To: design team
Subject: kick-off, professional quadcopter mapping drone

A young survey company has contracts signed and no aircraft. Its two-person crews need the first units this season. We will build 40 a year. Crews must be able to repair them at the roadside, and money should go into aircraft, not into long preparation for production. It is a premium product: cost counts, but after payload and repair.

What it must do:
- Carry a 10 kg payload at a take-off mass of no more than 28 kg.
- Fly 40 minutes without payload, at a mean draw of 2,000 W, and at least 10 minutes with the full payload.
- Withstand 2 g at 28 kg.
- Take off from a round pad 2.4 m across.
- Travel in a van space 1,200 long, 900 wide and 600 mm high. One person makes it ready without tools or loose parts.
- Work outdoors in rain and dust, from -10 to 40 °C.
- Let the operator stop the rotors from the ground even if the autopilot or the main radio has failed.
- Let a crew change a damaged motor or its support with hand tools, without soldering.

The customer's payloads are fixed:
- four M4 screws on a 120 x 60 mm pattern
- 100 W at 44.4 V nominal
- 300 mm of height between mount and ground
- a view that is clear to 45° on every side of straight down, from the middle of the mount

Our shop mills, turns, prints plastics, and cuts and forms sheet. Within a day's drive we have moulders, foundries, forges, composite makers, extruders, finishers and electronics assemblers. Standard flight electronics and drive parts can be bought from stock.

Please come back with a layout, the load cases, and an honest verdict on each line above.

The designer's answer:

**Where the 28 kg goes**

With 10 kg of payload, 18 kg is left for the aircraft. The payload's 44.4 V suggests twelve lithium cells in series (12 x 3.7 V), so I run everything from that. Forty minutes at 2,000 W is 1,333 Wh. Two 16 Ah packs in parallel hold 1,420 Wh and weigh 8 kg, nearly half of the 18.

At 28 kg each rotor lifts 69 N in hover. The 2 g case is 28 x 9.81 x 2 / 4 = 137 N at each motor, and that sizes the arms.

I choose 610 mm folding propellers on direct-drive outrunner motors rated at 2.7 N m, 4.2 at peak. I estimate 2.42 N m in hover at 28 kg, which is 90% of the rating. A 760 mm propeller would draw less power, but torque at equal thrust grows with diameter: 2.42 x 760 / 610 = 3.0 N m, more than this motor can hold. A larger motor would add mass at all four corners. I keep 610 for now, and endurance suffers. Peak thrust is about 119 N a motor, 1.7 times the full weight.

**Packs, arms and the van**

The packs measure 191 x 130 x 78. Slung under the belly they would cut the 372 mm below the payload mount to 294, under the 300 required. Side by side they need 260 mm of width and push the stowed arms outward. So they lie in tandem on the centreline, in a body 770 long and 227 wide over the plates at its waist.

The motors stand on a 1,510 diagonal. That keeps the rotor discs more than 150 clear of the body plates, and the tip circle is 1,510 + 610 = 2,120.

The arms must fold. Folding down fails at once: the hinges are 428 above the ground and the arms are 455 long. They fold sideways instead. Each arm leaves a body corner at 30° to the cross axis. The front arms swing 120° and snap into a clip on each flank. The rear arms close over them, reach only 98°, and are locked there. The motors are then 713 across.

**An arm joint without play**

The 2 g case puts 137 x 0.455 = 62 N m on the hinge. A plain fork and pin is simple, but 0.1 mm of play over some 34 mm of tongue becomes 1.3 mm at the motor, and the autopilot would have to fly against it. So the fork ends in two prongs turned to a 4° cone, and a fluted sleeve on an M39 x 2 thread wedges over them by hand. It stays captive on the arm. The 6 mm pin guides the fold and takes the sleeve's axial push. Root, knuckle and sleeve are turned and milled, the first two in 7075.

The tube is bought roll-wrapped carbon, 30 x 27. Where it leaves the knuckle it carries 137 x 383 = 52 N m on a section modulus of 912 mm³, or 58 MPa. A 25 x 22 tube would also be strong enough, but has only 56% of the stiffness.

Each root sits between two plates 42 apart, which turn the moment into a push and a pull: 137 x 0.4955 / 0.042 = 1.6 kN. Four M4 screws a face grip it, and two dowels locate it and back them up. The plates are 6061 sheet, 1.5 below and 2 above, laser-cut. Carbon laminate would be lighter, but the deck needs pressed-in nuts, and sheet can be cut and replaced within days. Bent 5052 channels along the flanks and across the body beyond the packs close the plates into a box, so that it doesn't rack when the motors yaw.

**Motor pods**

The speed controller could sit in the body, but four of them shed about 27 W each in full-load hover, 108 W in a body that is closed against rain. I hang each one beneath its motor, fins down. Air and rain pass through the motor and leave by windows in a milled mount, which is clamped on the tube. I estimate the motor at 45 K and the controller at 35 K above the air. Two sealed 6901 bearings carry each shaft.

**Legs out of the picture**

Upright legs at the belly frame's corners would stand about 130 mm from the centre, well inside a 45° view. I splay them 53° from upright, so that nothing of a leg comes nearer to straight down than that. They are 14 x 10 carbon tubes in milled sockets, each held by one cross bolt. The price is bending: at 28 kg on slippery ground each takes 69 N at a 467 mm lever, 32 N m on 199 mm³, or 160 MPa just standing. Landings need a drop test.

The payload plate hangs on four isolators rated at 100 N; at 2 g each takes 49 with the payload centred. If they stood 60 apart fore and aft, two would take 98 with its centre of mass 30 mm fore or aft, too near the rating. So they stand 110 apart, and two take 196 x (55 + 30) / 110 / 2 = 76. Notches in the plate's front and rear edges keep it to 138 g. The balance of the customer's payloads still has to be checked.

**Skins for forty a year**

The canopy is ASA, vacuum-formed from 2 mm sheet over one former, which is cheap to cut and to change. It hooks under the nose, sits on foam and is held by five captive thumb screws. Nose, tail, lead trays, clips and blocks are printed in PA12, with no tooling. Controllers, radios, autopilot, satellite receiver and blades are stock items.

**Current and the stop**

I expect 123 A in full-load hover and 280 A for seconds. Each pack has its own plug, good for 110 A lasting and 180 A peak, so 62 and 140 A are within it. A power board in the front bay joins the packs and feeds four soldered pairs. These run in trays along the flanks to in-line connectors beside the pack hatches, then through liners in root and knuckle to the pod. A loose coil in the tube gives the length that folding draws.

The stop has its own 868 MHz radio, its own board and its own cell. On command the board grounds the motor signals and opens the main switch on the power board. A broken kill lead alone changes nothing, so it can't drop a healthy aircraft.

**Building and mending it**

The lower plate takes belly frame, posts, roots, trays, walls and boards. Legs follow, then finished arms, then the deck. The roots' lower screws stay finger-tight until the deck is on its dowels. Nose, propellers, packs and canopy come last.

To change an arm, lift out the packs, part three connectors, take off nose or tail, slacken the loom screw and draw the hinge pin. For a motor, take out the controller's four screws, part the bullet connectors in the tube and undo the motor's own four M4. A controller or mount also needs the loom parted at the tray, its screw slackened with nose or tail off, and the loom drawn out of the arm. Four clamp screws free the mount; its cap stays riveted to the tube.

**Check against the brief**

- Payload and take-off mass: missed. I estimate 18.4 kg before the harness and about 0.6 for the harness, so 19.0. At 28 kg that leaves 9 kg of payload. At least 1.0 kg must go, plus what the changes below add. Plates and belly frame weigh only about 1.7 kg together by their volumes, so most must come out of the 8 kg of packs: cells with more energy per kilo that still give 280 A have to be found.
- 40 minutes at 2,000 W without payload: missed. I expect about 2,880 W even at 18 kg; 1,420 / 2,880 is 30 minutes, or 25 with a reserve. Larger and more efficient propellers, on motors that hold their torque, must cut the draw to 2,000 W, and the packs must hold 1,333 x 30 / 25 = 1,600 Wh to keep the reserve. Size alone would take 610 x 2,880 / 2,000 = 878 mm and bring the discs 134 nearer to the body plates, so blades have to be tested before size and mass are settled.
- 10 minutes with full payload: about 13 by estimate at 28 kg; to be tested.
- 2 g: to be tested. The arm tube sees 58 MPa and each root 1.6 kN, which I expect to hold; the locked fold and the whole frame are not proven. A 2 g landing on slippery ground puts 2 x 160 = 320 MPa on the legs: the tube maker must confirm that strength, or the legs need thicker tubes.
- 2.4 m pad: met, 2,120. Larger propellers must stay within 2,400 - 1,510 = 890 mm.
- Van space: met. 1,048 long over the feet, 506 high, and at most 808 wide even with the blades' widest part outermost. A parachute on top may add 600 - 506 = 94 mm, and larger blades must be checked when folded.
- Ready without tools or loose parts: met with packs and payload already fitted; four sleeves, 7.5 turns each to lock, and as many again first to free the two rear arms.
- Rain, dust, -10 to 40 °C: to be tested. The motors are open by design, and the temperatures are estimates.
- Independent stop: provided, to be tested.
- Repair with hand tools, without soldering: met; motor and mount need only screws and connectors undone, and a damaged cap is changed with its arm.
- Payload interface: M4 pattern met; 100 W is 2.3 A at 44.4 V, but 100 / 36 = 2.8 A at 3 V a cell, too close to the 3 A fuse, which must be resized with socket and lead in mind; 372 mm of height, less some 30 as the legs bend (an estimate, to be tested); view clear to 53°.
- Cost: not costed.
- First units this season: not shown; the changes below need a schedule first.

The motor's 90% of its rating at full load also stays open: torque and temperature have to be measured at 28 kg and 40 °C, and a larger motor fitted if either is too high. Two gaps I can't accept: no fuses in the motor paths, and no parachute on an aircraft that can't fly on three rotors. Each arm's feed needs a fuse that carries 70 A for seconds but blows before the lead burns. It must also break a short circuit of both packs at 50.4 V, and that current has to be found before a fuse is chosen. If a rotor fails or the stop is used in flight, all rotors must stop and a parachute on its own supply must open; its size and mass have to be worked out.

**Open points**

Not yet in the model that follows:
- Fuses and parachute, which hold up its release.
- Lighter frame, better packs and larger propellers, which do so too unless the buyer accepts less payload and a shorter flight.

design.py (build123d, millimetres) builds the pieces and their assembly, and ends with product, the parts list, where each made piece names the folder of its shop programs. Its other words: bodies: what moves as one, the first standing still; joins: how the copies of a body hold; joints: a tree, each at 0 in the pose drawn; stops: copies that meet at the end of a range; cables: drawn only; order: each copy with the way it comes from, and how far; show: about six seconds of the product at work; bends: pressed aside as the other moves; carries: the load of its use; yearly: how many are made in a year; spec: the ratings, loads, sizes and flows of such a product; drives: what moves each axis; tools: tool points with their payload; balances: it walks, flies, swims or balances; tolerances: datums, sizes and fits that matter, by piece. Part 1 of 4:

FILE: design.py
import math
from functools import cache

from build123d import *


# ---------------------------------------------------------------- layout
MOTOR_DIAGONAL = 1510
ARM_Z = 428  # arm tubes' axis above the floor
ARM_ANGLE = 30  # from the cross axis
ARM_L = 455  # hinge pin to rotor axis
FOLD, REAR_FOLD = 120, 98  # open to stowed: the front arms lie along the flanks, and the rear arms close over them
CORNERS = [(-1, -1), (-1, 1), (1, 1), (1, -1)]  # rotors 1 to 4: front right, rear right, rear left, front left
SPIN = [1, -1, 1, -1]  # anticlockwise from above, or clockwise
ROTOR_ANGLE = [106, 32, -6, 42]
MOTOR_XY = MOTOR_DIAGONAL / 2 / math.sqrt(2)
HINGE_X = MOTOR_XY - ARM_L * math.cos(math.radians(ARM_ANGLE))
HINGE_Y = MOTOR_XY - ARM_L * math.sin(math.radians(ARM_ANGLE))
PITCH = {3: 0.5, 4: 0.7, 5: 0.8}  # ISO metric coarse
CLEAR = {3: 3.4, 4: 4.5, 5: 5.5}  # ISO 273 medium
LEAD_IN = 0.5
INSERT_D, INSERT_L = 4, 5  # M3 heat-set insert
CLINCH_HOLE, CLINCH_SHANK, CLINCH_D, CLINCH_H = 4.2, 0.9, 6.3, 1.5  # M3 clinch nut

# ---------------------------------------------------------------- arm fold: x along the arm, y toward the side it folds to, origin beside the pin
ROOT_W = 42  # square section, and the room between the frame plates
ROOT_BACK, ROOT_NOSE, PRONG_END = -62, 10, 24
PRONG_D, PRONG_TAPER = 39.4, 4  # at the tips; degrees a side: the sleeve wedges on this cone
PRONG_RELIEF = [(24, 7), (20, 19)]  # the knuckle's shoulder swings past it
FORK_W, FORK_PLAY = 22, 0.1
ROOT_WINDOW = (-40.5, 33, 22, 6.5)  # centre, length, width, corner radius
ROOT_SCREWS = [(x, y) for x in (-26, -55) for y in (-16, 16)]
ROOT_THREAD_L = 10
ROOT_DOWELS = [(ROOT_WINDOW[0], y) for y in (-16, 16)]  # they locate the root, and back up the screws' grip on each plate: 3 kN, against 1.6 from the thrust's moment at 2 g
DOWEL_D, DOWEL_L, DOWEL_SEAT, DOWEL_DEPTH = 4, 8, 3.98, 6
DOWEL_HOLE, DOWEL_SLOT, DOWEL_POSITION = 4.2, 0.6, 0.16  # reamed or milled in one set-up and kept free of anodising; their play takes up both plates' errors of position
LEAD_NOTCH = (6, 11)  # width, depth: the stub antenna's lead lies in it
PIN_Y, PIN_D, PIN_PLAY = 8, 6, 0.03
PIN_HEAD_AF, PIN_HEAD_H, PIN_THREAD, PIN_THREAD_L = 10, 4, 5, 9
BUSH_D, BUSH_L = 8, 10  # wrapped composite bush 6 x 8 x 10
LOOM_Y, LOOM_D = -7, 13.5  # cable way through root and tongue
LINER_D, LINER_BORE, LINER_FLANGE_D, LINER_FLANGE_T = 13.2, 11.2, 18, 2  # nylon liners of that way, which the loom's plugs pass one after the other
ROOT_LINER_END, TONGUE_LINER_END = -10, -2  # their rounded mouths stand clear of the metal
JAW_W, JAW_T, JAW_NECK, JAW_SLIT = 6, 1.5, 2, 0.5  # the root liner's sprung jaw
JAW_X, JAW_Y = (-42, -52, -60), -8.6  # its root, knee and tip, and its face
LOOM_SCREW_X, LOOM_SCREW_D, LOOM_SCREW_L = -56, 5, 10  # presses the jaw on the loom
TONGUE_D = 36.4
TONGUE_R = TONGUE_D / 2 - PIN_Y  # round the pin
TONGUE_FILLET = 4.5
FORK_FLOOR = -(TONGUE_R - (ROOT_W / 2 - PIN_Y) * math.cos(math.radians(FOLD))) / math.sin(math.radians(FOLD))  # its edge stops the folded arm
STOW_SEAT, STOW_ROOM, STOW_SPIGOT = 10.5, 26, (40.2, 16, 18)  # rear root, along the folded arm: a face, its reach, and the diameter, width and end of a spigot for the sleeve
REAR_FORK_FLOOR = STOW_SEAT * math.cos(math.radians(REAR_FOLD)) - TONGUE_R * math.sin(math.radians(REAR_FOLD))
LOCK_D, LOCK_PITCH, LOCK_TRAVEL = 39, 2, 15  # M39 x 2
LOCK_THREAD_END, RELIEF_D = 46, 36
COLLAR_X, COLLAR_END, COLLAR_PLAY = 53, 66, 0.08
KNUCKLE_END, KNUCKLE_TAIL_D = 72, 35
ORING_BORE, ORING_CORD, ORING_X, ORING_GROOVE = 37, 2, 57, 2.7
CROSS_PIN_X, CROSS_PIN_D, CROSS_PIN_L, CROSS_PIN_HOLE = 49.5, 4, 35, 3.98  # always under the sleeve
TUBE_PIN_HOLE = CLEAR[CROSS_PIN_D]  # the pin goes in while the tube's glue is wet, and the glue fills this play
TAKE_UP = 2  # the sleeve can run this far on up the cone before its nose or thread meets the root: for the fork's play, both cones' tolerances and wear
SLEEVE_X, SLEEVE_END, SLEEVE_D, SKIRT_BORE = ROOT_NOSE + TAKE_UP, 62, 44, 40.4
COLLAR_D = SKIRT_BORE - COLLAR_PLAY
SLEEVE_THREAD = (PRONG_END + TAKE_UP, COLLAR_X - LOCK_TRAVEL)
GRIP, GRIP_D = (14, 46), 46
FLUTES, FLUTE_R, FLUTE_DEPTH = 12, 5.5, 0.8
TUBE_D, TUBE_BORE, TUBE_L, BOND = 30, 27, 366, 0.1  # roll-wrapped carbon tube 30 x 27
KNUCKLE_FLOOR = 30
TUBE_X = KNUCKLE_FLOOR + LINER_FLANGE_T

# ---------------------------------------------------------------- motor pod: origin where the rotor axis crosses the tube's, x outward
POD_D, POD_BOTTOM, POD_TOP = 70, -16, 5
POD_DECK = 3.5
POD_ROOM_D, POD_ROOM_END, POD_ROOM_FILLET = 63, 17.5, 5.5  # open below: the motor's air leaves here, on both sides of the controller
NECK_D, NECK_END, NECK_FILLET = 35, -87, 5.5
TUBE_END = TUBE_X + TUBE_L - ARM_L
CROWN_END, CROWN_WALL, CROWN_FILLET = -37, 3, 6.5  # the neck runs on to the motor, over the leads
EAR_W, EAR_T, CAP_EAR_T, CLAMP_GAP = 48, 6.5, 4.4, 0.8
CLAMP_SCREWS = [(x, y) for x in (-81.5, -62.5) for y in (-20, 20)]
CAP_SPOT_D, CAP_SPOT_Z = 6.5, 4
RIVET_X, RIVET_D, RIVET_HOLE, RIVET_SPOT_D, RIVET_Z = -72, 3.2, 3.3, 7.5, 17.1  # the tube is drilled through the cap once the motor is levelled
# The sealed controller lies under the motor with its fins in the open air; it touches the mount only with its ears
ESC, ESC_R, ESC_X, ESC_TOP, ESC_PLAY = (84, 35, 19), 5, -12.5, 0, 0.5
ESC_END, ESC_BOTTOM = ESC_X - ESC[0] / 2, ESC_TOP - ESC[2]  # all its leads leave that end, into the tube
FINS, FIN_T, FIN_H = 9, 1.4, 5
ESC_SCREWS, ESC_THREAD_L, ESC_EAR_D, ESC_EAR_T = [(ESC_X + x * 34, y * 21) for x, y in CORNERS], 7, 8, 2
LIGHT_X, LIGHT_D, LIGHT_H, LIGHT_ROOM = 24, 6, 4, 12
PACK_LEAD, ARM_LEAD, PHASE_LEAD, SIGNAL, COAX = 6, 4.2, 3.4, 2.4, 1.8  # 8, 12 and 14 AWG silicone; sleeved multi-core; RG178
ESC_LEADS = [("black", ARM_LEAD, (-8.5, -2.6)), ("white", SIGNAL, (-7.6, -7.6)), ("red", ARM_LEAD, (8.5, -2.6))]  # minus, signal, plus: y and z
PHASE_PITCH, PHASE_Z, PHASE_CHANNEL = 4, -9.5, (-34.5, 25, 14, 5.5)  # the controller's three; middle, length, width and roof of the way for the motor's
INLINE_D, INLINE_L, INLINE_PIN_L, BULLET_PIN, SIGNAL_PIN = 6.5, 14, 8, 5, 4.5  # each half of a bullet or signal connector
PHASE_PLUG_X, PHASE_PLUG_PITCH, PHASE_PLUG_Z = -94, 7, 3  # in the tube
BUNG_D, BUNG_L = 27.5, 10  # keeps rain out of the tube

# ---------------------------------------------------------------- motor, in the pod's coordinates
MOTOR_CIRCLE, MOTOR_ANGLES, SPIGOT_D, SPIGOT_L = 52, (60, 120, 240, 300), 28, 2  # 4 x M4, beside the controller
MOTOR_SCREWS = [(MOTOR_CIRCLE / 2 * math.cos(math.radians(a)), MOTOR_CIRCLE / 2 * math.sin(math.radians(a))) for a in MOTOR_ANGLES]
WINDOW_R, WINDOW_W, WINDOWS = 23.5, 12, [(0, 56), (90, 10), (180, 56), (270, 10)]  # middle and arc; air and rain go down through base and mount
BASE_D, BASE_TOP, STATOR_SEAT_D = 68, 10, 33
STATOR_D, STATOR_BORE, STACK, STATOR_Z, SLOTS, END_TURN = 62, 30, 22, 12.5, 24, 2
STATOR_TOP = STATOR_Z + STACK
BEARING_BORE, BEARING_D, BEARING_W, BEARING_LAND = 12, 24, 6, 15.8  # 6901
BEARING_Z = (POD_TOP, STATOR_TOP - BEARING_W)
BEARING_SHOULDER_D, SPACER_D = 21.5, 15
BELL_D, RING_Z, RING_TOP, BELL_TOP = 70, 11, STATOR_TOP + 4.5, STATOR_TOP + 6
RING_BORE, MAGNETS, AIR_GAP = 67, 28, 0.4
BELL_BOSS_D, BELL_BOSS_Z, BELL_UNDER = 32, STATOR_TOP + 1, STATOR_TOP + 3
BELL_LIP_BORE, RING_PRESS = 63, 0.08  # the magnet ring is shrunk on a lip that reaches down to the boss
SEAT_D, SEAT_Z = 34, STATOR_TOP + 7.5
VENTS, VENT_R, VENT_W, VENT_ARC = 6, 25, 9, 26
SHAFT_HEAD_D, PILOT_D, PILOT_L, SHAFT_PRESS, SHAFT_THREAD_L = 16, 10, 5, 0.03, 11
SHAFT_END = POD_TOP + 0.3  # short of the washer, which clamps the inner rings

# ---------------------------------------------------------------- propeller
PROP_D, PIVOT_X = 610, 29
HUB_W, HUB_END_R = 30, 11
HUB_CIRCLE = 22  # 4 x M3
HUB_SCREWS = [(x * HUB_CIRCLE / 2 / math.sqrt(2), y * HUB_CIRCLE / 2 / math.sqrt(2)) for x, y in CORNERS]
YOKE_FLOOR, HUB_GAP, HUB_PLATE_T = 5, 8, 3
DISC_SPRING, DISC_FITTED = (8.2, 16, 0.4), 0.6  # DIN 2093 C16: 0.9 high when free, 140 N as fitted
BLADE_BUSH_D, BLADE_WASHER_D, BLADE_WASHER_T = 8, 18, 0.5
BLADE_BUSH_BORE, BLADE_PLAY = 5.2, 0.06
BLADE_ROOT_R, BLADE_NECK_W, BLADE_NECK_L = 10.5, 22, 17
BLADE_ROOT_T = HUB_GAP - 2 * BLADE_WASHER_T - DISC_FITTED
BLADE_SEAT = BLADE_ROOT_T / 2 + BLADE_WASHER_T  # from the middle of the root to the back of each friction washer
BLADE_Z = SEAT_Z + YOKE_FLOOR + BLADE_SEAT
BLADE_ROWS = [  # control rows of the skins: from the pivot, chord, thickness, leading edge ahead of the axis, angle
    (14, 20, 4.8, 10, 0), (22, 22, 5.2, 11, 4), (30, 24, 5.3, 12, 10), (42, 56, 5.7, 20, 29), (60, 82, 5.1, 29, 32), (85, 66, 4.1, 26, 14),
    (120, 40, 3.5, 15, 6), (165, 35, 3.1, 13, 8), (215, 36, 2.6, 16, 9), (262, 22, 1.8, 7, 6), (PROP_D / 2 - PIVOT_X, 13, 1.2, 2, 6)]

# ---------------------------------------------------------------- frame
PLATE_T, DECK_T = 1.5, 2
TRAY_T = 2
FLOOR_Z = ARM_Z - ROOT_W / 2  # top of the lower plate
BELLY_Z = FLOOR_Z - PLATE_T
ROOF_Z = ARM_Z + ROOT_W / 2  # underside of the upper plate
DECK_Z = ROOF_Z + DECK_T
FRONT_Y, NOSE_Y, TAIL_Y = -321, -385, 385
FLANK = [(113.5, 222), (137, 264), (143, 284), (122, -FRONT_Y)]  # from the waist round a root
TAIL = [(88, -FRONT_Y), (63, TAIL_Y)]
CHIN_W, CHIN_Y = 104, -288  # notch in the lower plate
PLATE_FILLET = 4
WALL_X, WALL_L, WALL_T, WALL_R = 110, 524, 1, 1  # outer face; walls and bulkheads are channels, screwed to both plates, that close the body to a box
FLANGE, FLANGE_BEVEL, FLANGE_SCREW, FLANGE_HOLE = 14, 7, 8.5, 3.6  # width; clears the roots; from the web's outer face; in the plates
WALL_SCREW_Y = (-55, 45, 145, 245)
WALL_EAR_Y, WALL_EAR, EAR_SCREW = (-245, -150), (16, 21), 16  # these screws stand inside the canopy's seal
WALL_NOTCH = (20, 3.5)  # width, flange left beside the nuts of button and service socket
WALL_SCREWS = [(y, EAR_SCREW) for y in WALL_EAR_Y] + [(y, FLANGE_SCREW) for y in WALL_SCREW_Y]
BULKHEAD_Y, BULKHEAD_L, BULKHEAD_SCREW_X = 207, 150, (-69, 0, 69)  # the leads pass its ends
STANDOFF_X, STANDOFF_Y, STANDOFF_D, STANDOFF_THREAD_L = 78, (-150, 0, 150), 8, 11
STANDOFF_EDGE = 0.3
STANDOFFS = [(x, y) for y in STANDOFF_Y for x in (-STANDOFF_X, STANDOFF_X)]
PACK, PACK_Y, PACK_R = (130, 191, 78), (-104, 104), 5  # 12S 16 Ah
HATCH, TRIM = (140, 198), (1, 3.5, 2)  # rubber trim: lining, width and height of its kerb
PAD = (118, 180, 2)
PACK_TOP = FLOOR_Z + PAD[2] + PACK[2]
STRAP_Y, STRAP_W, STRAP_T = (-160, -45, 45, 160), 20, 1.5
STRAP_SLOT = (STRAP_W + 1.5, 3)  # locates the pack sideways
PLUG_HATCH = (0, -239.5, 116, 29)  # x, y, width, length
PILOT_HATCH = (0, 262, 60, 76)
BUTTON_AT, SERVICE_AT, BUTTON_D, PANEL_PLAY = (98, 105), (-98, 105), 12, 0.2
OUTLETS = [(80, -178), (80, 178)]  # payload power and payload data, in the belly
M12_SOCKET = (16, 15, 20, 4, 12, 9, 8.4)  # IEC 61076-2-101: panel thread and its length, flange and its height, coupling thread and its depth, insert
M8_SOCKET = (10, 12, 13, 3, 8, 7, 5.4)  # IEC 61076-2-104
CLIP_X = HINGE_X + PIN_Y * (math.sin(math.radians(ARM_ANGLE)) + 1)  # axis of a stowed tube
CLIP_T, CLIP_WRAP, CLIP_LIP, CLIP_POST = 1.6, 140, (21, 17), (22, 14)
CLIP_W, CLIP_FOOT, CLIP_SCREWS = 50, (74, 26), (-31, 31)  # along the flank
DUCT_L, DUCT_X, DUCT_Z, DUCT_T = 330, (68.5, 105), 6.5, 1.5  # lead tray: it carries the motors' leads over the screw tips of a flank; heights from the lower plate
DUCT_KERB, DUCT_WALL, DUCT_EYE, DUCT_PLAY = 10, 24, 11.2, 0.4
BRIDGE_Y, BRIDGE_L, BRIDGE_X, BRIDGE_H = (-162, -85, 0, 85, 162), 6, 90.5, 28  # the leads run under these
STATION_X, STATION_Y, STATION_Z = 73, 90, (14.5, 21.5, 28.5)  # an arm's three connectors lie here, beside the pack's hatch
COMB_W, COMB_T, COMB_H, COMB_PLAY, COMB_THROAT = 10, 2, 33, 0.5, 0.7  # a comb at each end grips the leads and keeps the connectors shut; its slits, as a part of a lead

# ---------------------------------------------------------------- landing gear and payload mount
BELLY_T, BELLY_RING, BELLY_RAIL, BELLY_FILLET = 12, (174, 196), 18, 6
GEAR_Z = BELLY_Z - BELLY_T
LEG_AT, LEG_HEADING, LEG_SPLAY = (67, 87), 57, 53  # where a leg's axis meets the belly frame; from +x; from upright
LEG_D, LEG_BORE, LEG_L, LEG_START = 14, 10, 611, 13  # roll-wrapped carbon tube 14 x 10; the floor of its socket
SOCKET_MOUTH, SOCKET_W, SOCKET_FLANGE, SOCKET_FLANGE_W, SOCKET_FLANGE_T = 58, 20, (-12, 44), 40, 5
SOCKET_SCREWS = [(x, y) for x in (-5, 37) for y in (-15, 15)]
SOCKET_WINDOW = (36, -12, 7)  # x, z, diameter
LEG_HEAD, LEG_BOLT, LEG_BOLT_HOLE = 14, 21, CLEAR[3]  # the plug's head stands on that floor, and the bolt passes only through it
LEG_PLUG_L, LEG_PLUG_TAPER = 75, (20, 8)  # bonded in, it takes the socket's couple; length and end diameter of its taper
FOOT_PLUG_L = 15
FOOT_NECK = (GEAR_Z - LEG_D / 2) / math.cos(math.radians(LEG_SPLAY)) - LEG_START - LEG_HEAD - LEG_L
BELLY_SCREWS = [(x * u, y * v) for u, v in ((STANDOFF_X, 30), (83, 112)) for x, y in CORNERS]
ISOLATORS, ISOLATOR_D, ISOLATOR_H = [(x * STANDOFF_X, y * 55) for x, y in CORNERS], 15, 15
PAYLOAD_PLATE, PAYLOAD_HOLES, PAYLOAD_WINDOW = (176, 134, 4), (120, 60), (96, 44)  # 4 x M4
PAYLOAD_NOTCH = (132, 25)  # width and depth, in the front and rear edges between the isolators
PAYLOAD_Z = GEAR_Z - ISOLATOR_H - PAYLOAD_PLATE[2]

# ---------------------------------------------------------------- canopy: heights from its rim; a facet is three corners on the +x side
CANOPY_T, CANOPY_R = 1.6, 3  # formed from 2 mm sheet; inside radius of the creases
SEAL, SEAL_FITTED = (4, 3), 2  # foam strip between deck and rim
SEAL_LINE = [(91.5, FRONT_Y + 2), (106.5, -268), (85.5, 165), (110, 221), (134, 264), (134, 288), (116, 319), (80, 319), (60, TAIL_Y - 2)]
CANOPY_Z = DECK_Z + SEAL_FITTED
BROW_LINE, BROW_SEAL_W = [(110, -266), (101, -266), (72, -377)], 5  # a second strip lies in a groove of the nose, from rim to rim over the brow
NOSE_GAP, BROW_LEDGE, BROW_LEDGE_T = 0.6, 9, 3.2  # under the canopy; the ledge that has the groove
HOOK_X, HOOK_W, HOOK_Y, HOOK_T, HOOK_PLAY = 45, 20, (-374, -366.5, -345), 2.5, 0.15  # two hooks reach under the ledge and hold the brow down: tip, and ends of the bonded pad
SKIRT_H, SKIRT_DRAFT = 11, 10
SKIRT_IN = SKIRT_H * math.tan(math.radians(SKIRT_DRAFT))
RIM_FRONT, RIM_WAIST, BROW, RIDGE_H = (106, -270), (86, 172), (76, NOSE_Y, 50), 53
SKIRT_FRONT, SKIRT_WAIST = (RIM_FRONT[0] - SKIRT_IN, RIM_FRONT[1], SKIRT_H), (RIM_WAIST[0] - SKIRT_IN, RIM_WAIST[1], SKIRT_H)
SHOULDER = [(88, 168), (111, 222)]  # the rim flares here
SHOULDER_TURN = math.atan2(SHOULDER[1][0] - SHOULDER[0][0], SHOULDER[1][1] - SHOULDER[0][1])
SKIRT_SHOULDER = (SHOULDER[0][0] - SKIRT_IN / math.cos(SHOULDER_TURN), SHOULDER[0][1], SKIRT_H)
TOOL_DEPTH = 25  # the former reaches this far past the trim lines
HOOD_ROOF = [((*RIM_FRONT, 0), (*RIM_WAIST, 0), SKIRT_FRONT), (SKIRT_FRONT, SKIRT_WAIST, (69, 100, 50)), (SKIRT_FRONT, BROW, (76, -60, 50)), ((0, NOSE_Y, RIDGE_H), (0, 100, RIDGE_H), BROW)]
HOOD = [*HOOD_ROOF, ((0, 100, RIDGE_H), (76, 100, 50), (0, 200, 43)), ((0, 215, 0), (50, 215, 0), (0, 205, 40)),
        ((0, NOSE_Y - 10, RIDGE_H), (50, NOSE_Y - 10, RIDGE_H), (0, NOSE_Y - TOOL_DEPTH, 0))]
REAR_COVER = [((0, 165, 0), (90, 165, 0), (0, 192, 44)), ((*SHOULDER[0], 0), (*SHOULDER[1], 0), SKIRT_SHOULDER), ((*SHOULDER[1], 0), (61, 384, 0), (90, 200, 42)),
              ((0, 192, 44), (88, 192, 44), (0, 381, 15)), ((0, TAIL_Y - 1, 0), (50, TAIL_Y - 1, 0), (0, TAIL_Y - 1 - SKIRT_IN, SKIRT_H))]  # tail
WINGS = [((96, 195, 0), (135, 264, 0), (132, 265, 7)), ((135, 264, 0), (135, 288, 0), (133, 276, 7)), ((135, 288, 0), (117, 319, 0), (133, 286, 7)),
         ((0, 320, 0), (100, 320, 0), (0, 318, 7)), ((135, 200, 6), (135, 300, 6), (90, 200, 12)), ((0, 180, 0), (50, 180, 0), (0, 185, 12))]
HUMP = [((0, 200, 51), (40, 200, 51), (0, 290, 36)), ((40, 200, 51), (40, 290, 36), (52, 200, 40)), ((0, 200, 51), (40, 200, 51), (0, 176, 43)),
        ((0, 290, 36), (40, 290, 36), (0, 310, 22)), ((62, 200, 0), (62, 300, 0), (62, 200, 30)), ((0, 160, 0), (40, 160, 0), (0, 160, 30))]
HUMP_FLOOR = 12
CANOPY_SCREW_Y, CANOPY_SCREW_H, FERRULE_HOLE = (-175, 186), 5.5, 5.5  # on the flanks and on the shoulders, whose blocks locate the canopy fore and aft
BLOCK, BLOCK_SCREWS, BLOCK_PILOT, BLOCK_REBATE = (14.5, 22, 10), [(-10, -7), (-10, 7)], 2.3, 3.5

# ---------------------------------------------------------------- nose, camera, antennas, tail
SHELL_T, SHELL_GAP = 2, 0.3
CHIN = (-362, 423)  # y, z of the nose's lower front edge
NOSE_SIDES = [((0, NOSE_Y + 1, 502), (50, NOSE_Y + 1, 502), (0, -379, 474)), ((0, -379, 474), (50, -379, 474), (0, *CHIN)),
              ((BROW[0] - 1, NOSE_Y + 1, 400), (BROW[0] - 1, NOSE_Y + 1, 500), (RIM_FRONT[0] - 1, RIM_FRONT[1], 400)),
              ((78, -372, CANOPY_Z), (93, FRONT_Y, CANOPY_Z), (85, FRONT_Y, 410)), ((0, *CHIN), (50, *CHIN), (0, CHIN_Y, BELLY_Z))]
NOSE_BACK_Y, NOSE_LIP_Y = RIM_FRONT[1], -368
LEDGE_LIFT = 0.5  # the ledge's ends stand over the heads of two root screws
CHEEK = [(62, FRONT_Y + 0.5), (111, FRONT_Y + 0.5), (111, FRONT_Y + 3.5), (79, FRONT_Y + 3.5), (76, -305), (62, -305)]
CHEEK_TIE = (4, 415)  # thickness and foot of the web that ties a cheek to the shell's floor and side
NOSE_SCREWS = [(-69, -312), (69, -312)]
ANTENNAS, LUG_X, LUG_Z, LUG_FOOT, LUG_TOP, LUG_H = [(-71, -339), (71, -339)], 67, 400, (27, 24), (36, 33), 25
SMA_HOLE, ANTENNA_L, ANTENNA_D = 6.5, 134, 8
STUB_AT, STUB_D, STUB_H = (-29, 0), 17, 42  # white antenna, on the root of arm 1
CAMERA, CAMERA_AT, LAMP_X, LAMP_D, LENS_D = (78, 26, 25), (0, -349, 394), 28, 16, 12
CAMERA_LUG, CAMERA_PIVOT = (40, 14), 20  # width, height; behind the middle of the case
MOUNT_PAD, MOUNT_PAD_Y, MOUNT_PAD_Z = (66, 26), -345, 414
BRACKET_T, BRACKET_SCREWS = 4, [(-12, -349), (12, -349)]
CAMERA_LEAD_AT, CAMERA_LEAD_D = (0, -338), 7
TAIL_WALL = [(111, -FRONT_Y - 1), (86.5, -FRONT_Y - 1), (61.5, TAIL_Y - 2)]
TAIL_SCREWS, TAIL_BOSS_D = [(x * u, v) for u, v in ((77, 327), (54, 376)) for x in (-1, 1)], 11
LOUVRES, LOUVRE, LOUVRE_WALL = [(x, z) for x in (-23, 23) for z in (12, 21, 30)], (42, 3, 45), (96, 6, 34)  # length, gap, slant down and out; the wall round them
SWITCH_PAD = (20, 3)  # seat of the power switch

# ---------------------------------------------------------------- electrics
SPACER_H, BOARD_CORNER, BOARD_HOLE, PIN_HOLE_PLAY = 10, 3, 3.2, 0.2
BOARD_Z = FLOOR_Z + SPACER_H
POWER_BOARD, POWER_Y = (120, 110, 2), -265
POWER_HOLES = [(x * u, v) for u, v in ((43, -16), (33, 40)) for x in (-1, 1)]
PACK_SOCKETS, QS8, QS8_PITCH, QS8_PIN = [(-17.5, 28), (17.5, 28)], (31, 15, 27), 15, 8  # socket: width, depth, height
QS8_PLUG_H, PLUG_DEPTH, PLUG_GRIP = 26, 12, 0.04
FEED_X, FEED_Y, FEED_PITCH, FEED_HOLE = 55, (19, 41), 11, 3  # the arms' feeds are soldered in here: front pairs, rear pairs
POWER_PLUGS = {"5V A": (-30, -6), "5V B": (-16, -6), "kill": (-4, -6), "radio": (22, -6), "switch": (34, -6), "payload": (22, 50)}
STOP_BOARD, STOP_Y = (70, 48, 1.6), 340
STOP_HOLES = [(x * 31, y * 16) for x, y in CORNERS]
STOP_PLUGS = {"autopilot": (7, -14), "kill": (-6, -14), "radio": (-17, -14), "cell": (0, 14), 1: (-28, -6), 2: (-28, 6), 3: (28, 6), 4: (28, -6)}
CELL, CELL_PAD = (52, 34, 6), 1  # on double-sided foam tape
TRAY, TRAY_Y, DAMPER_D, DAMPER_H = (72, 80), 261, 8, 10
DAMPERS = [(x * 30, y * 34) for x, y in CORNERS]
AUTOPILOT, AUTOPILOT_SCREWS = (44, 66, 18), [(0, -24), (0, 24)]
RECEIVER_Y, RECEIVER_D, RECEIVER_H, RECEIVER_SCREWS = 243, 60, 16, [(-18, 0), (18, 0)]
RECEIVER_DECK, RECEIVER_POSTS, RECEIVER_POST_H = (84, 66), [(x * 37, y * 17) for x, y in CORNERS], 15
RADIOS = {"Main radio": ((40, -287), (52, 58, 17)), "Emergency radio": ((-51, -287), (30, 56, 13)), "Remote ID module": ((-11, -298), (24, 44, 10))}  # place, size
RADIO_EAR, RADIO_EAR_T = 9, 2  # an ear on each side, screwed from above

LOW = (Align.CENTER, Align.CENTER, Align.MIN)
HIGH = (Align.CENTER, Align.CENTER, Align.MAX)
ALONG_X = Plane.YZ  # sections across an arm: (y, z)

# ---------------------------------------------------------------- places
ARM = [Pos(x * HINGE_X, y * HINGE_Y, ARM_Z) * Rot(0, 0, math.degrees(math.atan2(y * math.sin(math.radians(ARM_ANGLE)), x * math.cos(math.radians(ARM_ANGLE))))) for x, y in CORNERS]
HAND = [-x * y for x, y in CORNERS]  # 1: the arm folds anticlockwise
HINGE = [arm * Rot(90 - 90 * hand, 0, 0) for arm, hand in zip(ARM, HAND)]  # the same pieces, turned over, serve the other hand
FOLDS = [FOLD if y < 0 else REAR_FOLD for _, y in CORNERS]
STOWED_ARM = Pos(0, PIN_Y) * Rot(0, 0, REAR_FOLD) * Pos(0, -PIN_Y)  # a folded rear arm, seen from its root
WALL = [Plane((x * WALL_X, 0, ARM_Z), (0, 1, 0), (-x, 0, 0)).location for x in (-1, 1)]
BULKHEAD = [Plane((0, y * BULKHEAD_Y, ARM_Z), (1, 0, 0), (0, y, 0)).location for y in (-1, 1)]
PIVOT = [arm * Pos(0, hand * PIN_Y, 0) for arm, hand in zip(ARM, HAND)]
POD = [arm * Pos(ARM_L, 0, 0) for arm in ARM]
ROTOR = [Pos(x * MOTOR_XY, y * MOTOR_XY, ARM_Z) * Rot(0, 0, angle) for (x, y), angle in zip(CORNERS, ROTOR_ANGLE)]
BLADE = [rotor * Rot(0, 0, turn) * Pos(PIVOT_X, 0, BLADE_Z) for rotor in ROTOR for turn in (0, 180)]
SOCKET = [Pos(x * LEG_AT[0], y * LEG_AT[1], GEAR_Z) * Rot(0, 0, math.degrees(math.atan2(y * math.sin(math.radians(LEG_HEADING)), x * math.cos(math.radians(LEG_HEADING))))) for x, y in CORNERS]
DOWN_LEG = Rot(0, 180 - LEG_SPLAY, 0)  # z runs down the leg
RIM_SIDES = [(RIM_FRONT, math.atan2(RIM_WAIST[0] - RIM_FRONT[0], RIM_WAIST[1] - RIM_FRONT[1])), (SHOULDER[0], SHOULDER_TURN)]  # a point and the flare of flank and shoulder
RIM = [*(Pos(x * (u + (y - v) * math.tan(turn)), y, 0) * Rot(0, 0, 90 - x * (90 + math.degrees(turn))) for y, ((u, v), turn) in zip(CANOPY_SCREW_Y, RIM_SIDES) for x in (-1, 1)),
       Pos(0, TAIL_Y - 1, 0) * Rot(0, 0, 90)]  # the canopy's five screws: on its rim, x outward
TAIL_SLANT = Vector(TAIL_WALL[2]) - Vector(TAIL_WALL[1])
SWITCH = Plane(Vector(*TAIL_WALL[1], ROOT_W / 2) + TAIL_SLANT / 2, TAIL_SLANT, TAIL_SLANT.rotate(Axis.Z, -90)).location  # on the tail panel, z outward
ON_SKIRT = Pos(-CANOPY_SCREW_H * math.tan(math.radians(SKIRT_DRAFT)), 0, CANOPY_SCREW_H) * Rot(0, 90 - SKIRT_DRAFT, 0)  # z out of the skirt
FLIP = Rot(180, 0, 0)


def point(place, *xyz):
    return list((place * Pos(*xyz)).position)


def way(place, *xyz):
    return list((place * Pos(*xyz)).position - place.position)


def plan(places, points):
    """The points of each place, seen from above."""
    return [tuple(point(place, x, y, 0)[:2]) for place in places for x, y in points]


def moved(points, x, y):
    return [(u + x, v + y) for u, v in points]


ROOT_HOLES = plan(ARM, ROOT_SCREWS)
ROUND_DOWELS, SLOT_DOWELS = plan(ARM, ROOT_DOWELS[:1]), plan(ARM, ROOT_DOWELS[1:])
BLOCK_HOLES = plan(RIM, BLOCK_SCREWS)
STUB_HOLE = plan(ARM[:1], [STUB_AT])[0]
SPACERS = moved(POWER_HOLES, 0, POWER_Y) + moved(STOP_HOLES, 0, STOP_Y)
RADIO_HOLES = [(x + side * (width + RADIO_EAR) / 2, y) for (x, y), (width, _, _) in RADIOS.values() for side in (-1, 1)]
WALL_HOLES = [[(x * (WALL_X - inset), y) for y, inset in WALL_SCREWS] for x in (-1, 1)]
BULKHEAD_HOLES = [[(x, y * (BULKHEAD_Y + FLANGE_SCREW)) for x in BULKHEAD_SCREW_X] for y in (-1, 1)]
FLANGE_HOLES = [hole for holes in WALL_HOLES + BULKHEAD_HOLES for hole in holes]


# ================================================================ shared features
def turned(profile, axis=Axis.Z):
    """A round body from (radius, place along the axis) corners."""
    with BuildPart() as body:
        with BuildSketch(Plane.XZ if axis == Axis.Z else Plane.XY):
            with BuildLine():
                Polyline(*[(r, s) if axis == Axis.Z else (s, r) for r, s in profile], close=True)
            make_face()
        revolve(axis=axis)
    return body.part


def tap_drill_depth(d, depth):
    return depth + 3 * PITCH[d]


@cache
def tapped_hole(d, depth):
    """A blind thread that runs down from z = 0, with the rest of its tap drill."""
    core, deep = (d - PITCH[d]) / 2, tap_drill_depth(d, depth)
    return turned([(0, 0), (d / 2, 0), (d / 2, -depth), (core, -depth), (core, -deep), (0, -deep - core * math.tan(math.radians(20)))])


@cache
def reamed_hole(d, depth):
    """A blind seat that runs down from z = 0, with the run-out of its reamer and drill."""
    core = round(d - 0.2, 1) / 2
    return turned([(0, 0), (d / 2, 0), (d / 2, -depth - 0.8), (core, -depth - 0.8), (core, -depth - 1.5), (0, -depth - 1.5 - core * math.tan(math.radians(20)))])


@cache
def lead_in(d):
    """The chamfer at the mouth of a bore that runs down from z = 0."""
    return turned([(0, 0), (d / 2 + LEAD_IN, 0), (d / 2 - LEAD_IN, -2 * LEAD_IN), (0, -2 * LEAD_IN)])


def faceted(facets, inside, floor, inset=0):
    """The convex body above the floor that lies behind the facets and their mirror images."""
    with BuildPart() as body:
        with Locations((0, 0, floor + inset)):
            Box(600, 1000, 300, align=LOW)
        for corners in facets:
            for side in (1, -1):
                a, b, c = (Vector(side * x, y, z) for x, y, z in corners)
                normal = (b - a).cross(c - a).normalized()
                normal *= math.copysign(1, normal.dot(a - Vector(inside)))
                if side > 0 or abs(normal.X) > 1e-6:
                    split(bisect_by=Plane(a - normal * inset, z_dir=normal), keep=Keep.BOTTOM)
    return body.part


def both_sides(half):
    """An outline from its +x half."""
    return [*half, *[(-x, y) for x, y in reversed(half)]]


def inner_corners(sketch):
    """The vertices of a sketch where its outline turns inward."""
    face, found = sketch.face(), []
    for vertex in face.vertices():
        ring = [face.is_inside(Vector(vertex) + Vector(0.2, 0, 0).rotate(Axis.Z, 7 + 15 * k)) for k in range(24)]
        if sum(ring) > 13:
            found.append(vertex)
    return found


def valleys(solid):
    """The edges where a body's faces meet in an inward crease."""
    normals = {}
    for face in solid.faces():
        for edge in face.edges():
            if edge.length > 0.01:
                normals.setdefault(edge, []).append(face.normal_at(edge @ 0.5))
    return [edge for edge, pair in normals.items() if pair[0].get_angle(pair[-1]) > 3 and solid.is_inside(edge @ 0.5 + (pair[0] - pair[-1]).normalized() * 0.3)]


# ================================================================ frame
def plate_outline(front):
    with BuildSketch() as outline:
        with BuildLine():
            Polyline(*both_sides([*front, *[(x, -y) for x, y in reversed(FLANK)], *FLANK, *TAIL]), close=True)
        make_face()
        fillet(outline.vertices(), PLATE_FILLET)
        with Locations(*[Pos(0, 0, -ARM_Z) * arm for arm in ARM]):
            with Locations(ROOT_DOWELS[0]):
                Circle(DOWEL_HOLE / 2, mode=Mode.SUBTRACT)
            with Locations(ROOT_DOWELS[1]):
                SlotCenterToCenter(DOWEL_SLOT, DOWEL_HOLE, rotation=90, mode=Mode.SUBTRACT)
    return outline.sketch


LOWER_HOLES = {CLEAR[4]: ROOT_HOLES + STANDOFFS + BELLY_SCREWS, CLEAR[3]: SPACERS + moved(DAMPERS, 0, TRAY_Y) + NOSE_SCREWS + TAIL_SCREWS, FLANGE_HOLE: FLANGE_HOLES, M12_SOCKET[0] + PANEL_PLAY: OUTLETS}
UPPER_HOLES = {CLEAR[4]: ROOT_HOLES + STANDOFFS, CLEAR[3]: BLOCK_HOLES + moved(RECEIVER_POSTS, 0, RECEIVER_Y), FLANGE_HOLE: FLANGE_HOLES, CLINCH_HOLE: RADIO_HOLES, SMA_HOLE: [STUB_HOLE],
               BUTTON_D + PANEL_PLAY: [BUTTON_AT], M8_SOCKET[0] + PANEL_PLAY: [SERVICE_AT]}


def drill_through(holes):
    """Cutters for {diameter: places} through a plate."""
    with BuildPart() as drills:
        for d, places in holes.items():
            with Locations(*places):
                Cylinder(d / 2, 40)
    return drills.part


def make_lower_plate():
    with BuildPart() as plate:
        extrude(plate_outline([(CHIN_W / 2, CHIN_Y), (CHIN_W / 2, FRONT_Y)]), PLATE_T, dir=(0, 0, 1))
        with BuildSketch():
            with Locations(*[(x * (PACK[0] + STRAP_T) / 2, y) for x in (-1, 1) for y in STRAP_Y]):
                SlotOverall(*STRAP_SLOT, rotation=90)
        extrude(amount=PLATE_T, mode=Mode.SUBTRACT)
        add(drill_through(LOWER_HOLES), mode=Mode.SUBTRACT)
    return plate.part


def make_upper_plate():
    with BuildPart() as plate:
        extrude(plate_outline([]), DECK_T, dir=(0, 0, 1))
        with BuildSketch():
            with Locations(*[(0, y) for y in PACK_Y]):
                RectangleRounded(*HATCH, PLATE_FILLET)
            for x, y, width, length in (PLUG_HATCH, PILOT_HATCH):
                with Locations((x, y)):
                    RectangleRounded(width, length, 2 * PLATE_FILLET)
        extrude(amount=DECK_T, mode=Mode.SUBTRACT)
        add(drill_through(UPPER_HOLES), mode=Mode.SUBTRACT)
    return plate.part


def wall_flange():
    """Along the wall, and inward from the web's outer face."""
    end, bend = WALL_L / 2, WALL_R + WALL_T
    with BuildSketch() as flange:
        Polygon(*both_sides([(end, 0), (end, bend + WALL_T), (end - FLANGE_BEVEL, FLANGE)]), align=None)
        with Locations(*[(y, 0) for y in WALL_EAR_Y]):
            RectangleRounded(*WALL_EAR, 3, align=(Align.CENTER, Align.MIN))
        with Locations((BUTTON_AT[1], WALL_NOTCH[1])):
            RectangleRounded(WALL_NOTCH[0], 2 * FLANGE, 3, align=(Align.CENTER, Align.MIN), mode=Mode.SUBTRACT)
        with Locations(*WALL_SCREWS):
            Circle(CLINCH_HOLE / 2, mode=Mode.SUBTRACT)
    return flange.sketch


def bulkhead_flange():
    with BuildSketch() as flange:
        Rectangle(BULKHEAD_L, FLANGE, align=(Align.CENTER, Align.MIN))
        fillet(flange.vertices().group_by(Axis.Y)[-1], 3)
        with Locations(*[(x, FLANGE_SCREW) for x in BULKHEAD_SCREW_X]):
            Circle(CLINCH_HOLE / 2, mode=Mode.SUBTRACT)
    return flange.sketch


def channel(flange):
    """It fills the room between the plates; the web's outer face is z = 0, and both flanges have that outline."""
    with BuildPart() as part:
        with BuildSketch(ALONG_X):
            RectangleRounded(ROOT_W, ROOT_W, WALL_R + WALL_T, align=(Align.CENTER, Align.MIN))
            with Locations((0, WALL_T)):
                RectangleRounded(ROOT_W - 2 * WALL_T, ROOT_W, WALL_R, align=(Align.CENTER, Align.MIN), mode=Mode.SUBTRACT)
        extrude(amount=WALL_L, both=True)
        extrude(Plane.XZ * flange, ROOT_W, both=True, mode=Mode.INTERSECT)
    return part.part


def make_side_wall():
    with BuildPart() as wall:
        add(channel(wall_flange()))
        add(drill_through({CLINCH_HOLE: [(x, 0) for x in CLIP_SCREWS]}), mode=Mode.SUBTRACT)
    return wall.part


def make_bulkhead():
    return channel(bulkhead_flange())


def make_standoff():
    r, edge = STANDOFF_D / 2, STANDOFF_EDGE
    with BuildPart() as post:
        add(turned([(0, 0), (r - edge, 0), (r, edge), (r, ROOT_W - edge), (r - edge, ROOT_W), (0, ROOT_W)]))
        with Locations(Pos(0, 0, ROOT_W), FLIP):
            add(tapped_hole(4, STANDOFF_THREAD_L), mode=Mode.SUBTRACT)
    return post.part


def make_battery_pad():
    with BuildPart() as pad:
        with BuildSketch():
            RectangleRounded(PAD[0], PAD[1], 8)
            with GridLocations(0, PAD[1] / 2 - 8, 1, 2):
                RectangleRounded(PAD[0] - 44, PAD[1] / 2 - 32, 8, mode=Mode.SUBTRACT)
        extrude(amount=PAD[2])
    return pad.part


def make_lead_tray():
    """Drawn in place on the +x flank, with the lower plate's top as z = 0; its three eyes sit on the standoffs."""
    inner, outer = DUCT_X
    floor = DUCT_Z + DUCT_T
    with BuildPart() as tray:
        with BuildSketch(Plane.XZ):
            Polygon((inner, DUCT_Z), (outer, DUCT_Z), (outer, DUCT_WALL), (outer - DUCT_T, DUCT_WALL), (outer - DUCT_T, floor), (inner + DUCT_T, floor), (inner + DUCT_T, DUCT_KERB), (inner, DUCT_KERB), align=None)
        extrude(amount=DUCT_L / 2, both=True)
        with BuildSketch(*[Plane.XZ.offset(y) for y in BRIDGE_Y]):
            with Locations(((BRIDGE_X + outer) / 2, (DUCT_Z + BRIDGE_H) / 2)):
                Rectangle(outer - BRIDGE_X, BRIDGE_H - DUCT_Z)
                Rectangle(outer - BRIDGE_X - 2 * DUCT_T, BRIDGE_H - DUCT_Z - 2 * DUCT_T, mode=Mode.SUBTRACT)
        extrude(amount=BRIDGE_L / 2, both=True)
        with BuildSketch(*[Plane.XZ.offset(end * STATION_Y + side * (INLINE_L + COMB_PLAY + COMB_T / 2)) for end in (-1, 1) for side in (-1, 1)]):
            with Locations((inner, DUCT_Z)):
                Rectangle(COMB_W, COMB_H - DUCT_Z, align=(Align.MIN, Align.MIN))
            for z, d in zip(STATION_Z, (ARM_LEAD, ARM_LEAD, SIGNAL)):
                with Locations((STATION_X, z)):
                    Circle(d / 2, mode=Mode.SUBTRACT)
                    Rectangle(COMB_W, COMB_THROAT * d, align=(Align.MAX, Align.CENTER), mode=Mode.SUBTRACT)
        extrude(amount=COMB_T / 2, both=True)
        with Locations(*[(STANDOFF_X, y) for y in STANDOFF_Y]):
            Cylinder(DUCT_EYE / 2, ROOT_W - SHELL_GAP, align=LOW)
            Hole((STANDOFF_D + DUCT_PLAY) / 2)
    return tray.part


def make_arm_clip():
    """Origin on the stowed tube's axis, which is y; the mouth opens toward +x."""
    foot, mid = WALL_X - CLIP_X, (TUBE_D + CLIP_T) / 2
    jaw = Vector(-mid, 0).rotate(Axis.Z, -CLIP_WRAP)
    with BuildPart() as clip:
        with BuildSketch(Plane.XZ):
            with BuildLine():
                Polyline(*[(foot, CLIP_POST[0] / 2), (-TUBE_D / 3, CLIP_POST[1] / 2), (-TUBE_D / 3, -CLIP_POST[1] / 2), (foot, -CLIP_POST[0] / 2)], close=True)
            post = make_face()
            offset(post, -CLIP_T, mode=Mode.SUBTRACT)
            Circle(TUBE_D / 2 + CLIP_T)
            Circle(TUBE_D / 2, mode=Mode.SUBTRACT)
            Polygon((0, 0), (2 * jaw.X, -2 * jaw.Y), (2 * TUBE_D, 0), (2 * jaw.X, 2 * jaw.Y), align=None, mode=Mode.SUBTRACT)
            for side in (1, -1):  # lips that lead the tube in
                root, tip = Vector(jaw.X, side * jaw.Y), Vector(CLIP_LIP[0], side * CLIP_LIP[1])
                SlotCenterPoint((root + tip) / 2, tip, CLIP_T)
        extrude(amount=CLIP_W / 2, both=True)
        with BuildSketch(ALONG_X.offset(foot)):
            RectangleRounded(*CLIP_FOOT, 5)
            with Locations(*[(y, 0) for y in CLIP_SCREWS]):
                Circle(CLEAR[3] / 2, mode=Mode.SUBTRACT)
        extrude(amount=CLIP_T)
    return clip.part


# ================================================================ landing gear and payload mount
BELLY_THREADS = plan(SOCKET, SOCKET_SCREWS) + BELLY_SCREWS + ISOLATORS
BELLY_THROUGH = [(x, y) for x, y in STANDOFFS if y == 0]


def make_belly_frame():
    with BuildPart() as frame:
        with BuildSketch() as outline:
            Rectangle(*BELLY_RING)
            Rectangle(BELLY_RING[0] - 2 * BELLY_RAIL, BELLY_RING[1] - 2 * BELLY_RAIL, mode=Mode.SUBTRACT)
            with Locations(*[Pos(0, 0, -GEAR_Z) * socket * Pos(sum(SOCKET_FLANGE) / 2, 0) for socket in SOCKET]):
                RectangleRounded(SOCKET_FLANGE[1] - SOCKET_FLANGE[0], SOCKET_FLANGE_W, 4)
            fillet(inner_corners(outline.sketch_local), BELLY_FILLET)
        extrude(amount=BELLY_T)
        add(drill_through({4: BELLY_THREADS, CLEAR[4]: BELLY_THROUGH}), mode=Mode.SUBTRACT)
    return frame.part


def make_leg_socket():
    """The flange's top is z = 0; the leg leaves from the origin toward +x and down."""
    side = lambda across, along: tuple(point(DOWN_LEG, across, 0, along)[::2])
    with BuildPart() as socket:
        with BuildSketch(Plane.XZ) as outline:
            with BuildLine():
                Polyline((SOCKET_FLANGE[0], 0), (SOCKET_FLANGE[0], -SOCKET_FLANGE_T), side(SOCKET_W / 2, SOCKET_MOUTH),
                         side(-SOCKET_W / 2, SOCKET_MOUTH), (SOCKET_FLANGE[1], -SOCKET_FLANGE_T), (SOCKET_FLANGE[1], 0), close=True)
            make_face()
            with Locations(SOCKET_WINDOW[:2]):
                Circle(SOCKET_WINDOW[2] / 2, mode=Mode.SUBTRACT)
        extrude(amount=SOCKET_W / 2, both=True)
        with Locations((sum(SOCKET_FLANGE) / 2, 0)):
            Box(SOCKET_FLANGE[1] - SOCKET_FLANGE[0], SOCKET_FLANGE_W, SOCKET_FLANGE_T, align=HIGH)
        with Locations(*SOCKET_SCREWS):
            Hole(CLEAR[4] / 2, SOCKET_FLANGE_T)
        with Locations(DOWN_LEG * Pos(0, 0, SOCKET_MOUTH)):
            Hole((LEG_D + BOND) / 2, SOCKET_MOUTH - LEG_START)
            add(lead_in(LEG_D + BOND), mode=Mode.SUBTRACT)
        with Locations(DOWN_LEG * Pos(0, 0, LEG_BOLT) * Rot(90, 0, 0)):
            Cylinder(LEG_BOLT_HOLE / 2, SOCKET_W, mode=Mode.SUBTRACT)
    return socket.part


def make_leg():
    with BuildPart() as leg:
        Cylinder(LEG_D / 2, LEG_L, align=LOW)
        Cylinder(LEG_BORE / 2, LEG_L, align=LOW, mode=Mode.SUBTRACT)
    return leg.part


LEG_PLUG_R = (LEG_BORE - BOND) / 2
LEG_PLUG_HEAD = [(LEG_D / 2 - LEAD_IN, 0), (LEG_D / 2, LEAD_IN), (LEG_D / 2, LEG_HEAD)]
LEG_PLUG_STEM = [(LEG_PLUG_R, LEG_HEAD), (LEG_PLUG_R, LEG_PLUG_L - LEG_PLUG_TAPER[0]), (LEG_PLUG_TAPER[1] / 2, LEG_PLUG_L)]


def make_leg_plug():
    with BuildPart() as plug:
        add(turned([(0, 0), *LEG_PLUG_HEAD, *LEG_PLUG_STEM, (0, LEG_PLUG_L)]))
        with Locations(Pos(0, 0, LEG_BOLT - LEG_START) * Rot(90, 0, 0)):
            Cylinder(LEG_BOLT_HOLE / 2, 2 * LEG_D, mode=Mode.SUBTRACT)
    return plug.part


def make_foot():
    r, plug = LEG_D / 2, (LEG_BORE - BOND) / 2
    with BuildPart() as foot:
        with BuildSketch(Plane.XZ):
            with BuildLine():
                Polyline((0, FOOT_NECK + r), (0, -FOOT_PLUG_L + 12), (1.8, -FOOT_PLUG_L + 12), (2.2, -FOOT_PLUG_L), (plug - 1, -FOOT_PLUG_L), (plug, 2 - FOOT_PLUG_L), (plug, 0), (r, 0), (r, FOOT_NECK))
                CenterArc((0, FOOT_NECK), r, 0, 90)
            make_face()
        revolve(axis=Axis.Z)
    return foot.part


PAYLOAD_THREADS = [(x * PAYLOAD_HOLES[0] / 2, y * PAYLOAD_HOLES[1] / 2) for x, y in CORNERS]

def make_payload_plate():
    with BuildPart() as plate:
        with BuildSketch():
            RectangleRounded(*PAYLOAD_PLATE[:2], 10)
            RectangleRounded(*PAYLOAD_WINDOW, 12, mode=Mode.SUBTRACT)
            with Locations(*[(0, side * PAYLOAD_PLATE[1] / 2) for side in (-1, 1)]):
                RectangleRounded(PAYLOAD_NOTCH[0], 2 * PAYLOAD_NOTCH[1], 12, mode=Mode.SUBTRACT)
        extrude(amount=PAYLOAD_PLATE[2])
        add(drill_through({4: PAYLOAD_THREADS, CLEAR[4]: ISOLATORS}), mode=Mode.SUBTRACT)
    return plate.part


# ================================================================ arm fold
def on_cone(x):
    """The radius of the prongs at x, and x."""
    return (PRONG_D / 2 + (PRONG_END - x) * math.tan(math.radians(PRONG_TAPER)), x)


PRONGS = [(PRONG_D / 2 - LEAD_IN, PRONG_END), on_cone(PRONG_END - LEAD_IN), on_cone(ROOT_NOSE)]


def root_body(fork_floor):
    with BuildPart() as root:
        with Locations(((ROOT_BACK + ROOT_NOSE) / 2, 0)):
            Box(ROOT_NOSE - ROOT_BACK, ROOT_W, ROOT_W)
        fillet(root.edges().filter_by(Axis.Z).group_by(Axis.X)[0], 3)
        add(turned([(0, PRONG_END), *PRONGS, (0, ROOT_NOSE)], Axis.X))
        with Locations((fork_floor, 0)):
            Box(ROOT_W * 2, ROOT_W, FORK_W, align=(Align.MIN, Align.CENTER, Align.CENTER), mode=Mode.SUBTRACT)
        with BuildSketch():
            with Locations((ROOT_WINDOW[0], 0)):
                RectangleRounded(*ROOT_WINDOW[1:])
            Polygon(PRONG_RELIEF[0], (PRONG_END, ROOT_W / 2), (PRONG_RELIEF[1][0], ROOT_W / 2), PRONG_RELIEF[1], align=None)
            with Locations((0, PIN_Y)):
                Circle(PIN_D / 2)
        extrude(amount=ROOT_W / 2, both=True, mode=Mode.SUBTRACT)
        with BuildSketch(ALONG_X.offset(ROOT_BACK)):
            with Locations((LOOM_Y, 0)):
                Circle(LOOM_D / 2)
        extrude(amount=-ROOT_BACK, mode=Mode.SUBTRACT)
        with Locations(Pos(LOOM_SCREW_X, LOOM_Y) * Rot(90, 0, 0)):
            Cylinder(LOOM_SCREW_D / 2, ROOT_W / 2, align=LOW, mode=Mode.SUBTRACT)
        for hole, places in ((tapped_hole(4, ROOT_THREAD_L), ROOT_SCREWS), (reamed_hole(DOWEL_SEAT, DOWEL_DEPTH), ROOT_DOWELS)):
            with Locations(*[face * Pos(x, y, ROOT_W / 2) for face in (Location(), FLIP) for x, y in places]):
                add(hole, mode=Mode.SUBTRACT)
        with Locations(*[Pos(0, PIN_Y) * face * Pos(0, 0, ROOT_W / 2) for face in (Location(), FLIP)]):
            add(lead_in(PIN_D), mode=Mode.SUBTRACT)
    return root.part


def make_root_block():
    with BuildPart() as root:
        add(root_body(FORK_FLOOR))
        with Locations((ROOT_BACK, 0, -ROOT_W / 2)):
            Box(ROOT_WINDOW[0] - ROOT_BACK, *LEAD_NOTCH, align=(Align.MIN, Align.CENTER, Align.MIN), mode=Mode.SUBTRACT)
    return root.part


def make_rear_root_block():
    """Screwed down over the spigot, the lock sleeve holds the folded arm against its stop."""
    diameter, width, end = STOW_SPIGOT
    with BuildPart() as root:
        add(root_body(REAR_FORK_FLOOR))
        with Locations(STOWED_ARM * Pos(STOW_SEAT, STOW_ROOM)):
            Box(ROOT_W, 2 * ROOT_W, ROOT_W, align=(Align.MIN, Align.MAX, Align.CENTER), mode=Mode.SUBTRACT)
        with BuildSketch(Plane(STOWED_ARM * ALONG_X.offset(STOW_SEAT).location)):
            Circle(diameter / 2)
            Rectangle(width, diameter, align=(Align.MIN, Align.CENTER), mode=Mode.INTERSECT)
            Rectangle(diameter, FORK_W, mode=Mode.SUBTRACT)
        extrude(amount=end - STOW_SEAT)
    return root.part


THREAD_LEAD = (LOCK_D - TONGUE_D) / 2
KNUCKLE_FRONT = [(TONGUE_D / 2, -TONGUE_R), (TONGUE_D / 2, PRONG_END), (LOCK_D / 2, PRONG_END + THREAD_LEAD), (LOCK_D / 2, LOCK_THREAD_END)]
KNUCKLE_COLLAR = [(COLLAR_D / 2, COLLAR_END), (KNUCKLE_TAIL_D / 2, KNUCKLE_END - 0.5), (KNUCKLE_TAIL_D / 2 - 0.5, KNUCKLE_END)]
KNUCKLE_BORE = [((TUBE_D + BOND) / 2 + 0.6, KNUCKLE_END), ((TUBE_D + BOND) / 2, KNUCKLE_END - 1), ((TUBE_D + BOND) / 2, KNUCKLE_FLOOR)]


def tongue_outline():
    with BuildSketch() as outline:
        Rectangle(2 * KNUCKLE_END, 2 * SLEEVE_D, align=(Align.MIN, Align.CENTER))
        with Locations((0, PIN_Y)):
            Circle(TONGUE_R)
        fillet(outline.vertices().sort_by_distance((0, PIN_Y - TONGUE_R, 0))[0], TONGUE_FILLET)
    return outline.sketch


def make_arm_knuckle():
    groove = [(COLLAR_D / 2, ORING_X - ORING_GROOVE / 2), (ORING_BORE / 2, ORING_X - ORING_GROOVE / 2), (ORING_BORE / 2, ORING_X + ORING_GROOVE / 2), (COLLAR_D / 2, ORING_X + ORING_GROOVE / 2)]
    relief = [(RELIEF_D / 2, LOCK_THREAD_END), (RELIEF_D / 2, COLLAR_X), (COLLAR_D / 2, COLLAR_X)]
    with BuildPart() as knuckle:
        add(turned([(0, -TONGUE_R), *KNUCKLE_FRONT, *relief, *groove, *KNUCKLE_COLLAR, *KNUCKLE_BORE, (0, KNUCKLE_FLOOR)], Axis.X))
        with Locations(*[(PRONG_END, 0, side * ((FORK_W - FORK_PLAY) / 2 + 10)) for side in (-1, 1)]):
            Box(2 * ROOT_W, 2 * ROOT_W, 20, align=(Align.MAX, Align.CENTER, Align.CENTER), mode=Mode.SUBTRACT)
        extrude(tongue_outline(), ROOT_W, both=True, mode=Mode.INTERSECT)
        with BuildSketch(ALONG_X.offset(-TONGUE_R)):
            with Locations((LOOM_Y, 0)):
                Circle(LOOM_D / 2)
        extrude(amount=TONGUE_R + KNUCKLE_FLOOR, mode=Mode.SUBTRACT)
        with Locations((0, PIN_Y)):
            Cylinder(BUSH_D / 2, ROOT_W, mode=Mode.SUBTRACT)
        with Locations((CROSS_PIN_X, 0)):
            Cylinder(CROSS_PIN_HOLE / 2, ROOT_W, mode=Mode.SUBTRACT)
    return knuckle.part


def liner(flange, flange_x, mouth_x):
    """A tube along the cable way, from a flange that begins at flange_x to its mouth; both ends of its bore are rounded."""
    with BuildPart() as part:
        extrude(ALONG_X.offset(flange_x) * flange, LINER_FLANGE_T, dir=(1, 0, 0))
        with BuildSketch(ALONG_X.offset(flange_x + LINER_FLANGE_T / 2)):
            with Locations((LOOM_Y, 0)):
                Circle(LINER_D / 2)
        extrude(amount=mouth_x - flange_x - LINER_FLANGE_T / 2)
        with Locations(Pos(0, LOOM_Y) * Rot(0, 90, 0)):
            Hole(LINER_BORE / 2, 2 * KNUCKLE_END)
        fillet([edge for edge in part.edges().filter_by(GeomType.CIRCLE) if edge.radius < LINER_D / 2 - 0.1], 0.8)
    return part.part


def make_tongue_liner():
    """Its flange lies on the floor of the tube's socket, and the bonded tube shuts it in."""
    return liner(Circle((TUBE_D - PANEL_PLAY) / 2, mode=Mode.PRIVATE), KNUCKLE_FLOOR, TONGUE_LINER_END)


def make_root_liner():
    """Its flange bears on the root's back. The set screw enters its side, which keeps it from turning or backing out, and clamps the loom with the jaw."""
    root, knee, tip = JAW_X
    outside = LOOM_Y - LINER_D / 2
    with BuildSketch() as flange:
        with Locations((LOOM_Y, 0)):
            Circle(LINER_FLANGE_D / 2)
    with BuildPart() as jaw:
        with BuildSketch():
            face = [(knee, JAW_Y), (tip + 1.5, JAW_Y), (tip, JAW_Y - LEAD_IN)]
            Polygon((root, outside), (root + 4 * JAW_NECK, outside), (root, outside + JAW_NECK), *face, *[(x, y - JAW_T) for x, y in reversed(face)], align=None)
        extrude(amount=JAW_W / 2, both=True)
        with Locations(Pos(0, LOOM_Y) * Rot(0, 90, 0)):
            Cylinder(LINER_D / 2, -2 * ROOT_BACK, mode=Mode.INTERSECT)
    with BuildPart() as part:
        add(liner(flange.sketch, ROOT_BACK - LINER_FLANGE_T, ROOT_LINER_END))
        with Locations((root, LOOM_Y)):
            Box(root - tip + JAW_SLIT, LINER_D, JAW_W + 2 * JAW_SLIT, align=(Align.MAX, Align.MAX, Align.CENTER), mode=Mode.SUBTRACT)
        add(jaw.part)
    return part.part


GRIP_STEP = (GRIP_D - SLEEVE_D) / 2
SLEEVE_NOSE = [(SLEEVE_D / 2 - 0.3, SLEEVE_X), (SLEEVE_D / 2, SLEEVE_X + 0.3), (SLEEVE_D / 2, GRIP[0] - GRIP_STEP), (GRIP_D / 2, GRIP[0])]
